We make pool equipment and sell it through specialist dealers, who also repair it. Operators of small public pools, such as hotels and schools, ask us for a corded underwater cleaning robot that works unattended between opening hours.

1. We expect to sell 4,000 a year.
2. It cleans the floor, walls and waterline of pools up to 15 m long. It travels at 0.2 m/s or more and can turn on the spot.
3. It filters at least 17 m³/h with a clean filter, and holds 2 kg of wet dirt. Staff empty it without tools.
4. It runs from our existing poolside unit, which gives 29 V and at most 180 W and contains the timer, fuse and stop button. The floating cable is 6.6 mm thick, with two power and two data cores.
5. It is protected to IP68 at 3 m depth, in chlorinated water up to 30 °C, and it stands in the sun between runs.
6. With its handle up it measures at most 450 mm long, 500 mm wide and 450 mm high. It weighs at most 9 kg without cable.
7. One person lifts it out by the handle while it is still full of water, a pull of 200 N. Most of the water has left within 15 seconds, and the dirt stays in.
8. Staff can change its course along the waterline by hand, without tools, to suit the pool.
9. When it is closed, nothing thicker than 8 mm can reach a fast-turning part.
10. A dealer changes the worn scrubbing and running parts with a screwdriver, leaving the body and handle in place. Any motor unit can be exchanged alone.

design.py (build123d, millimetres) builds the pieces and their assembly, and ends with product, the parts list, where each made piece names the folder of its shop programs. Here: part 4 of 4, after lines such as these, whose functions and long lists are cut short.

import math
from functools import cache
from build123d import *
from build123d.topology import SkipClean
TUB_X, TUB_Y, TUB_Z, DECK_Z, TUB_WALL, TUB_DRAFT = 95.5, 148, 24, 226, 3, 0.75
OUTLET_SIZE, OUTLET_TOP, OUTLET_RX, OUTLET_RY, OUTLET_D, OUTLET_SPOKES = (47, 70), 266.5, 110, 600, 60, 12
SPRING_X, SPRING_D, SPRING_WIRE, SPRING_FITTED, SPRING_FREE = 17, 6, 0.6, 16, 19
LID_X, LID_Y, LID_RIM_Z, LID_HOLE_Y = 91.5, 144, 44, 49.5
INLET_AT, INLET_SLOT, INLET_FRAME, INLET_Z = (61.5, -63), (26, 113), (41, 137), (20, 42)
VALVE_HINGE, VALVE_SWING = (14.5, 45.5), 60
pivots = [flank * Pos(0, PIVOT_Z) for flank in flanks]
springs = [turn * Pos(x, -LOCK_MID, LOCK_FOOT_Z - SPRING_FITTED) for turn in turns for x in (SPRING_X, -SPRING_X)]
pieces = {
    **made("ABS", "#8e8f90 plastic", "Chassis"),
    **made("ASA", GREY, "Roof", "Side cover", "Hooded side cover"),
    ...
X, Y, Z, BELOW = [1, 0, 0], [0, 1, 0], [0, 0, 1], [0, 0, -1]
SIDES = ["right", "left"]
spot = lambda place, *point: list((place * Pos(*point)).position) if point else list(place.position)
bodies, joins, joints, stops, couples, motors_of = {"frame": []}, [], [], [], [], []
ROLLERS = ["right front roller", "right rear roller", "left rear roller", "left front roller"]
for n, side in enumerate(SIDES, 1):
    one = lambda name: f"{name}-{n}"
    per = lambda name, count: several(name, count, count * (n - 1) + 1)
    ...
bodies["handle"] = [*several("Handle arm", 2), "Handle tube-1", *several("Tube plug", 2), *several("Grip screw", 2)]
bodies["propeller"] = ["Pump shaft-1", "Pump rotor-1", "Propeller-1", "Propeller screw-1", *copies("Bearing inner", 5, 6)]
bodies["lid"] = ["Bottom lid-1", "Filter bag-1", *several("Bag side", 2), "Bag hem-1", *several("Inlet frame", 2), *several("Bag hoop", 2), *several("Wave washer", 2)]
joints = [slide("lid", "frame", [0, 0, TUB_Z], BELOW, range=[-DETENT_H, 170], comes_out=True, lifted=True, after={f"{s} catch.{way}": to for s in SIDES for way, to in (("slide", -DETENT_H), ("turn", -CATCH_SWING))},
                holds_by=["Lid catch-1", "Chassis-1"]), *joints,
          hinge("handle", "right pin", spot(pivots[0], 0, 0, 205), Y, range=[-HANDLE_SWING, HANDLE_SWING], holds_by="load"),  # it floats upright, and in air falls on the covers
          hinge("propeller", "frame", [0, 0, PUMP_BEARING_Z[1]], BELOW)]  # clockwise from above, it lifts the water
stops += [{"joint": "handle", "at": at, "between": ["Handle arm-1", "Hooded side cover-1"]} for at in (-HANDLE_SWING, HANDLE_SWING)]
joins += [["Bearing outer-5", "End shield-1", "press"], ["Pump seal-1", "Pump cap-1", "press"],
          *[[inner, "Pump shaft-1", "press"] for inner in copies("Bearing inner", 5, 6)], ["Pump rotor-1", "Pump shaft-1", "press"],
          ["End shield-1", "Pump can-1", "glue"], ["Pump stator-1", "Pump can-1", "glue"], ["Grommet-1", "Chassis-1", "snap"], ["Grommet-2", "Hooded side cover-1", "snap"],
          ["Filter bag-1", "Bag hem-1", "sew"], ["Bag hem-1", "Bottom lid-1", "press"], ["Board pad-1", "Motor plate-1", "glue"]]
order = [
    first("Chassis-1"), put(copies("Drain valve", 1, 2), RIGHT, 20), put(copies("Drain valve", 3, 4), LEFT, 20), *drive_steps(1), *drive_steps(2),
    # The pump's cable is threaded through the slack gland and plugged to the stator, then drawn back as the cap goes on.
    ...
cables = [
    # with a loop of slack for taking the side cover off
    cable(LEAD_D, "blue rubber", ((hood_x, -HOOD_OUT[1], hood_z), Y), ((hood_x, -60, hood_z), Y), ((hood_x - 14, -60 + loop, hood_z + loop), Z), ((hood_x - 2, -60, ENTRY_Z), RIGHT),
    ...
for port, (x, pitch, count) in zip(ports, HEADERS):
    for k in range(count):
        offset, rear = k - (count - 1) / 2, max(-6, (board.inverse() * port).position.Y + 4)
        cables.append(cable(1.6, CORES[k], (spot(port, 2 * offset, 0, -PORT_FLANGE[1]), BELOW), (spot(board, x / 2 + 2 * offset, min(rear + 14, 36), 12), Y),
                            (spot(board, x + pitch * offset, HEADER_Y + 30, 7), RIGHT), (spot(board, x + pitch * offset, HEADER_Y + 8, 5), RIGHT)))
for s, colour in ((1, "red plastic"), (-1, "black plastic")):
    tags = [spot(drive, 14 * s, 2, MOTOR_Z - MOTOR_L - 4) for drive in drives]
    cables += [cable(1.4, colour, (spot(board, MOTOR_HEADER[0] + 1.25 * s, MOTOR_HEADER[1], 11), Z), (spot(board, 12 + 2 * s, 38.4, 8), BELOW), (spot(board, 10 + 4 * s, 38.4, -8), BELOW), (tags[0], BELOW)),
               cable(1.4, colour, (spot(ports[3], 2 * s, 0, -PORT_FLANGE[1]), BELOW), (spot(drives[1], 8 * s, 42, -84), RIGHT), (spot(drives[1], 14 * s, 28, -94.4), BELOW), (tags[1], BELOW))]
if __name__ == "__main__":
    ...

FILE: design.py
    product = {
        "name": "Tracked pool cleaning robot",
        "yearly": 4000,
        "pieces": pieces,
        "bodies": bodies,
        "joins": joins,
        "joints": joints,
        "stops": stops,
        "loops": [{"between": ["handle", "left pin"], "at": spot(pivots[1], 0, 0, 205), "axis": Y}],
        "couples": couples,
        "drives": [*motors_of, {"joint": "propeller", "by": ["Pump stator-1", "Pump rotor-1"], "rated": 0.25, "peak": 0.35, "speed": 16800}],
        "rolls": {"along": X, "wheels": [[roller, f"Brush-{k}"] for k, roller in enumerate(ROLLERS, 1)], "driven_by": ROLLERS[0]},
        "springs": [{"copy": f"Lock spring-{k + 1}", "from": ["frame", spot(place)], "to": [f"{SIDES[k // 2]} lock", spot(place, 0, 0, SPRING_FITTED)]} for k, place in enumerate(springs)],
        "cables": cables,
        "order": order,
        "tools": [{"on": "Bottom lid-1", "at": [0, 0, LID_RIM_Z], "payload_kg": 2}],  # the dirt in the bag
        "show": [
            {"move": {"propeller": 1080, "right valve": 50, "left valve": 50}, "seconds": 1},
            {"move": {"right drive": 480, "left drive": 480, "propeller": 3240, "handle": -50}, "seconds": 2, "steady": True},
            {"move": {"right drive": 0, "left drive": 0, "propeller": 5400, "handle": 50}, "seconds": 2, "steady": True},
            {"move": {"propeller": 5760, "right valve": 0, "left valve": 0, "handle": 0}, "seconds": 1},
        ],
        "spec": {
            "size": [390, 445, 390], "grams": 8000, "volts": 29, "watts": 180, "ip": 68,
            "flows": [{"of": "water", "bar": 0.1, "in": [*INLET_AT, TUB_Z], "out": [OUTLET_D / 2 - 5, 0, OUTLET_TOP - 8], "open": {"right valve": VALVE_SWING, "left valve": VALVE_SWING}}],
            "loads": [{"on": "Handle tube-1", "newtons": 200, "way": Z},  # lifted out while full of water
                      {"on": "Bottom lid-1", "newtons": 120, "way": BELOW},  # that water, and the dirt
                      *[{"joint": f"{side} drive", "newton_metres": 3} for side in SIDES]],
        },
    }
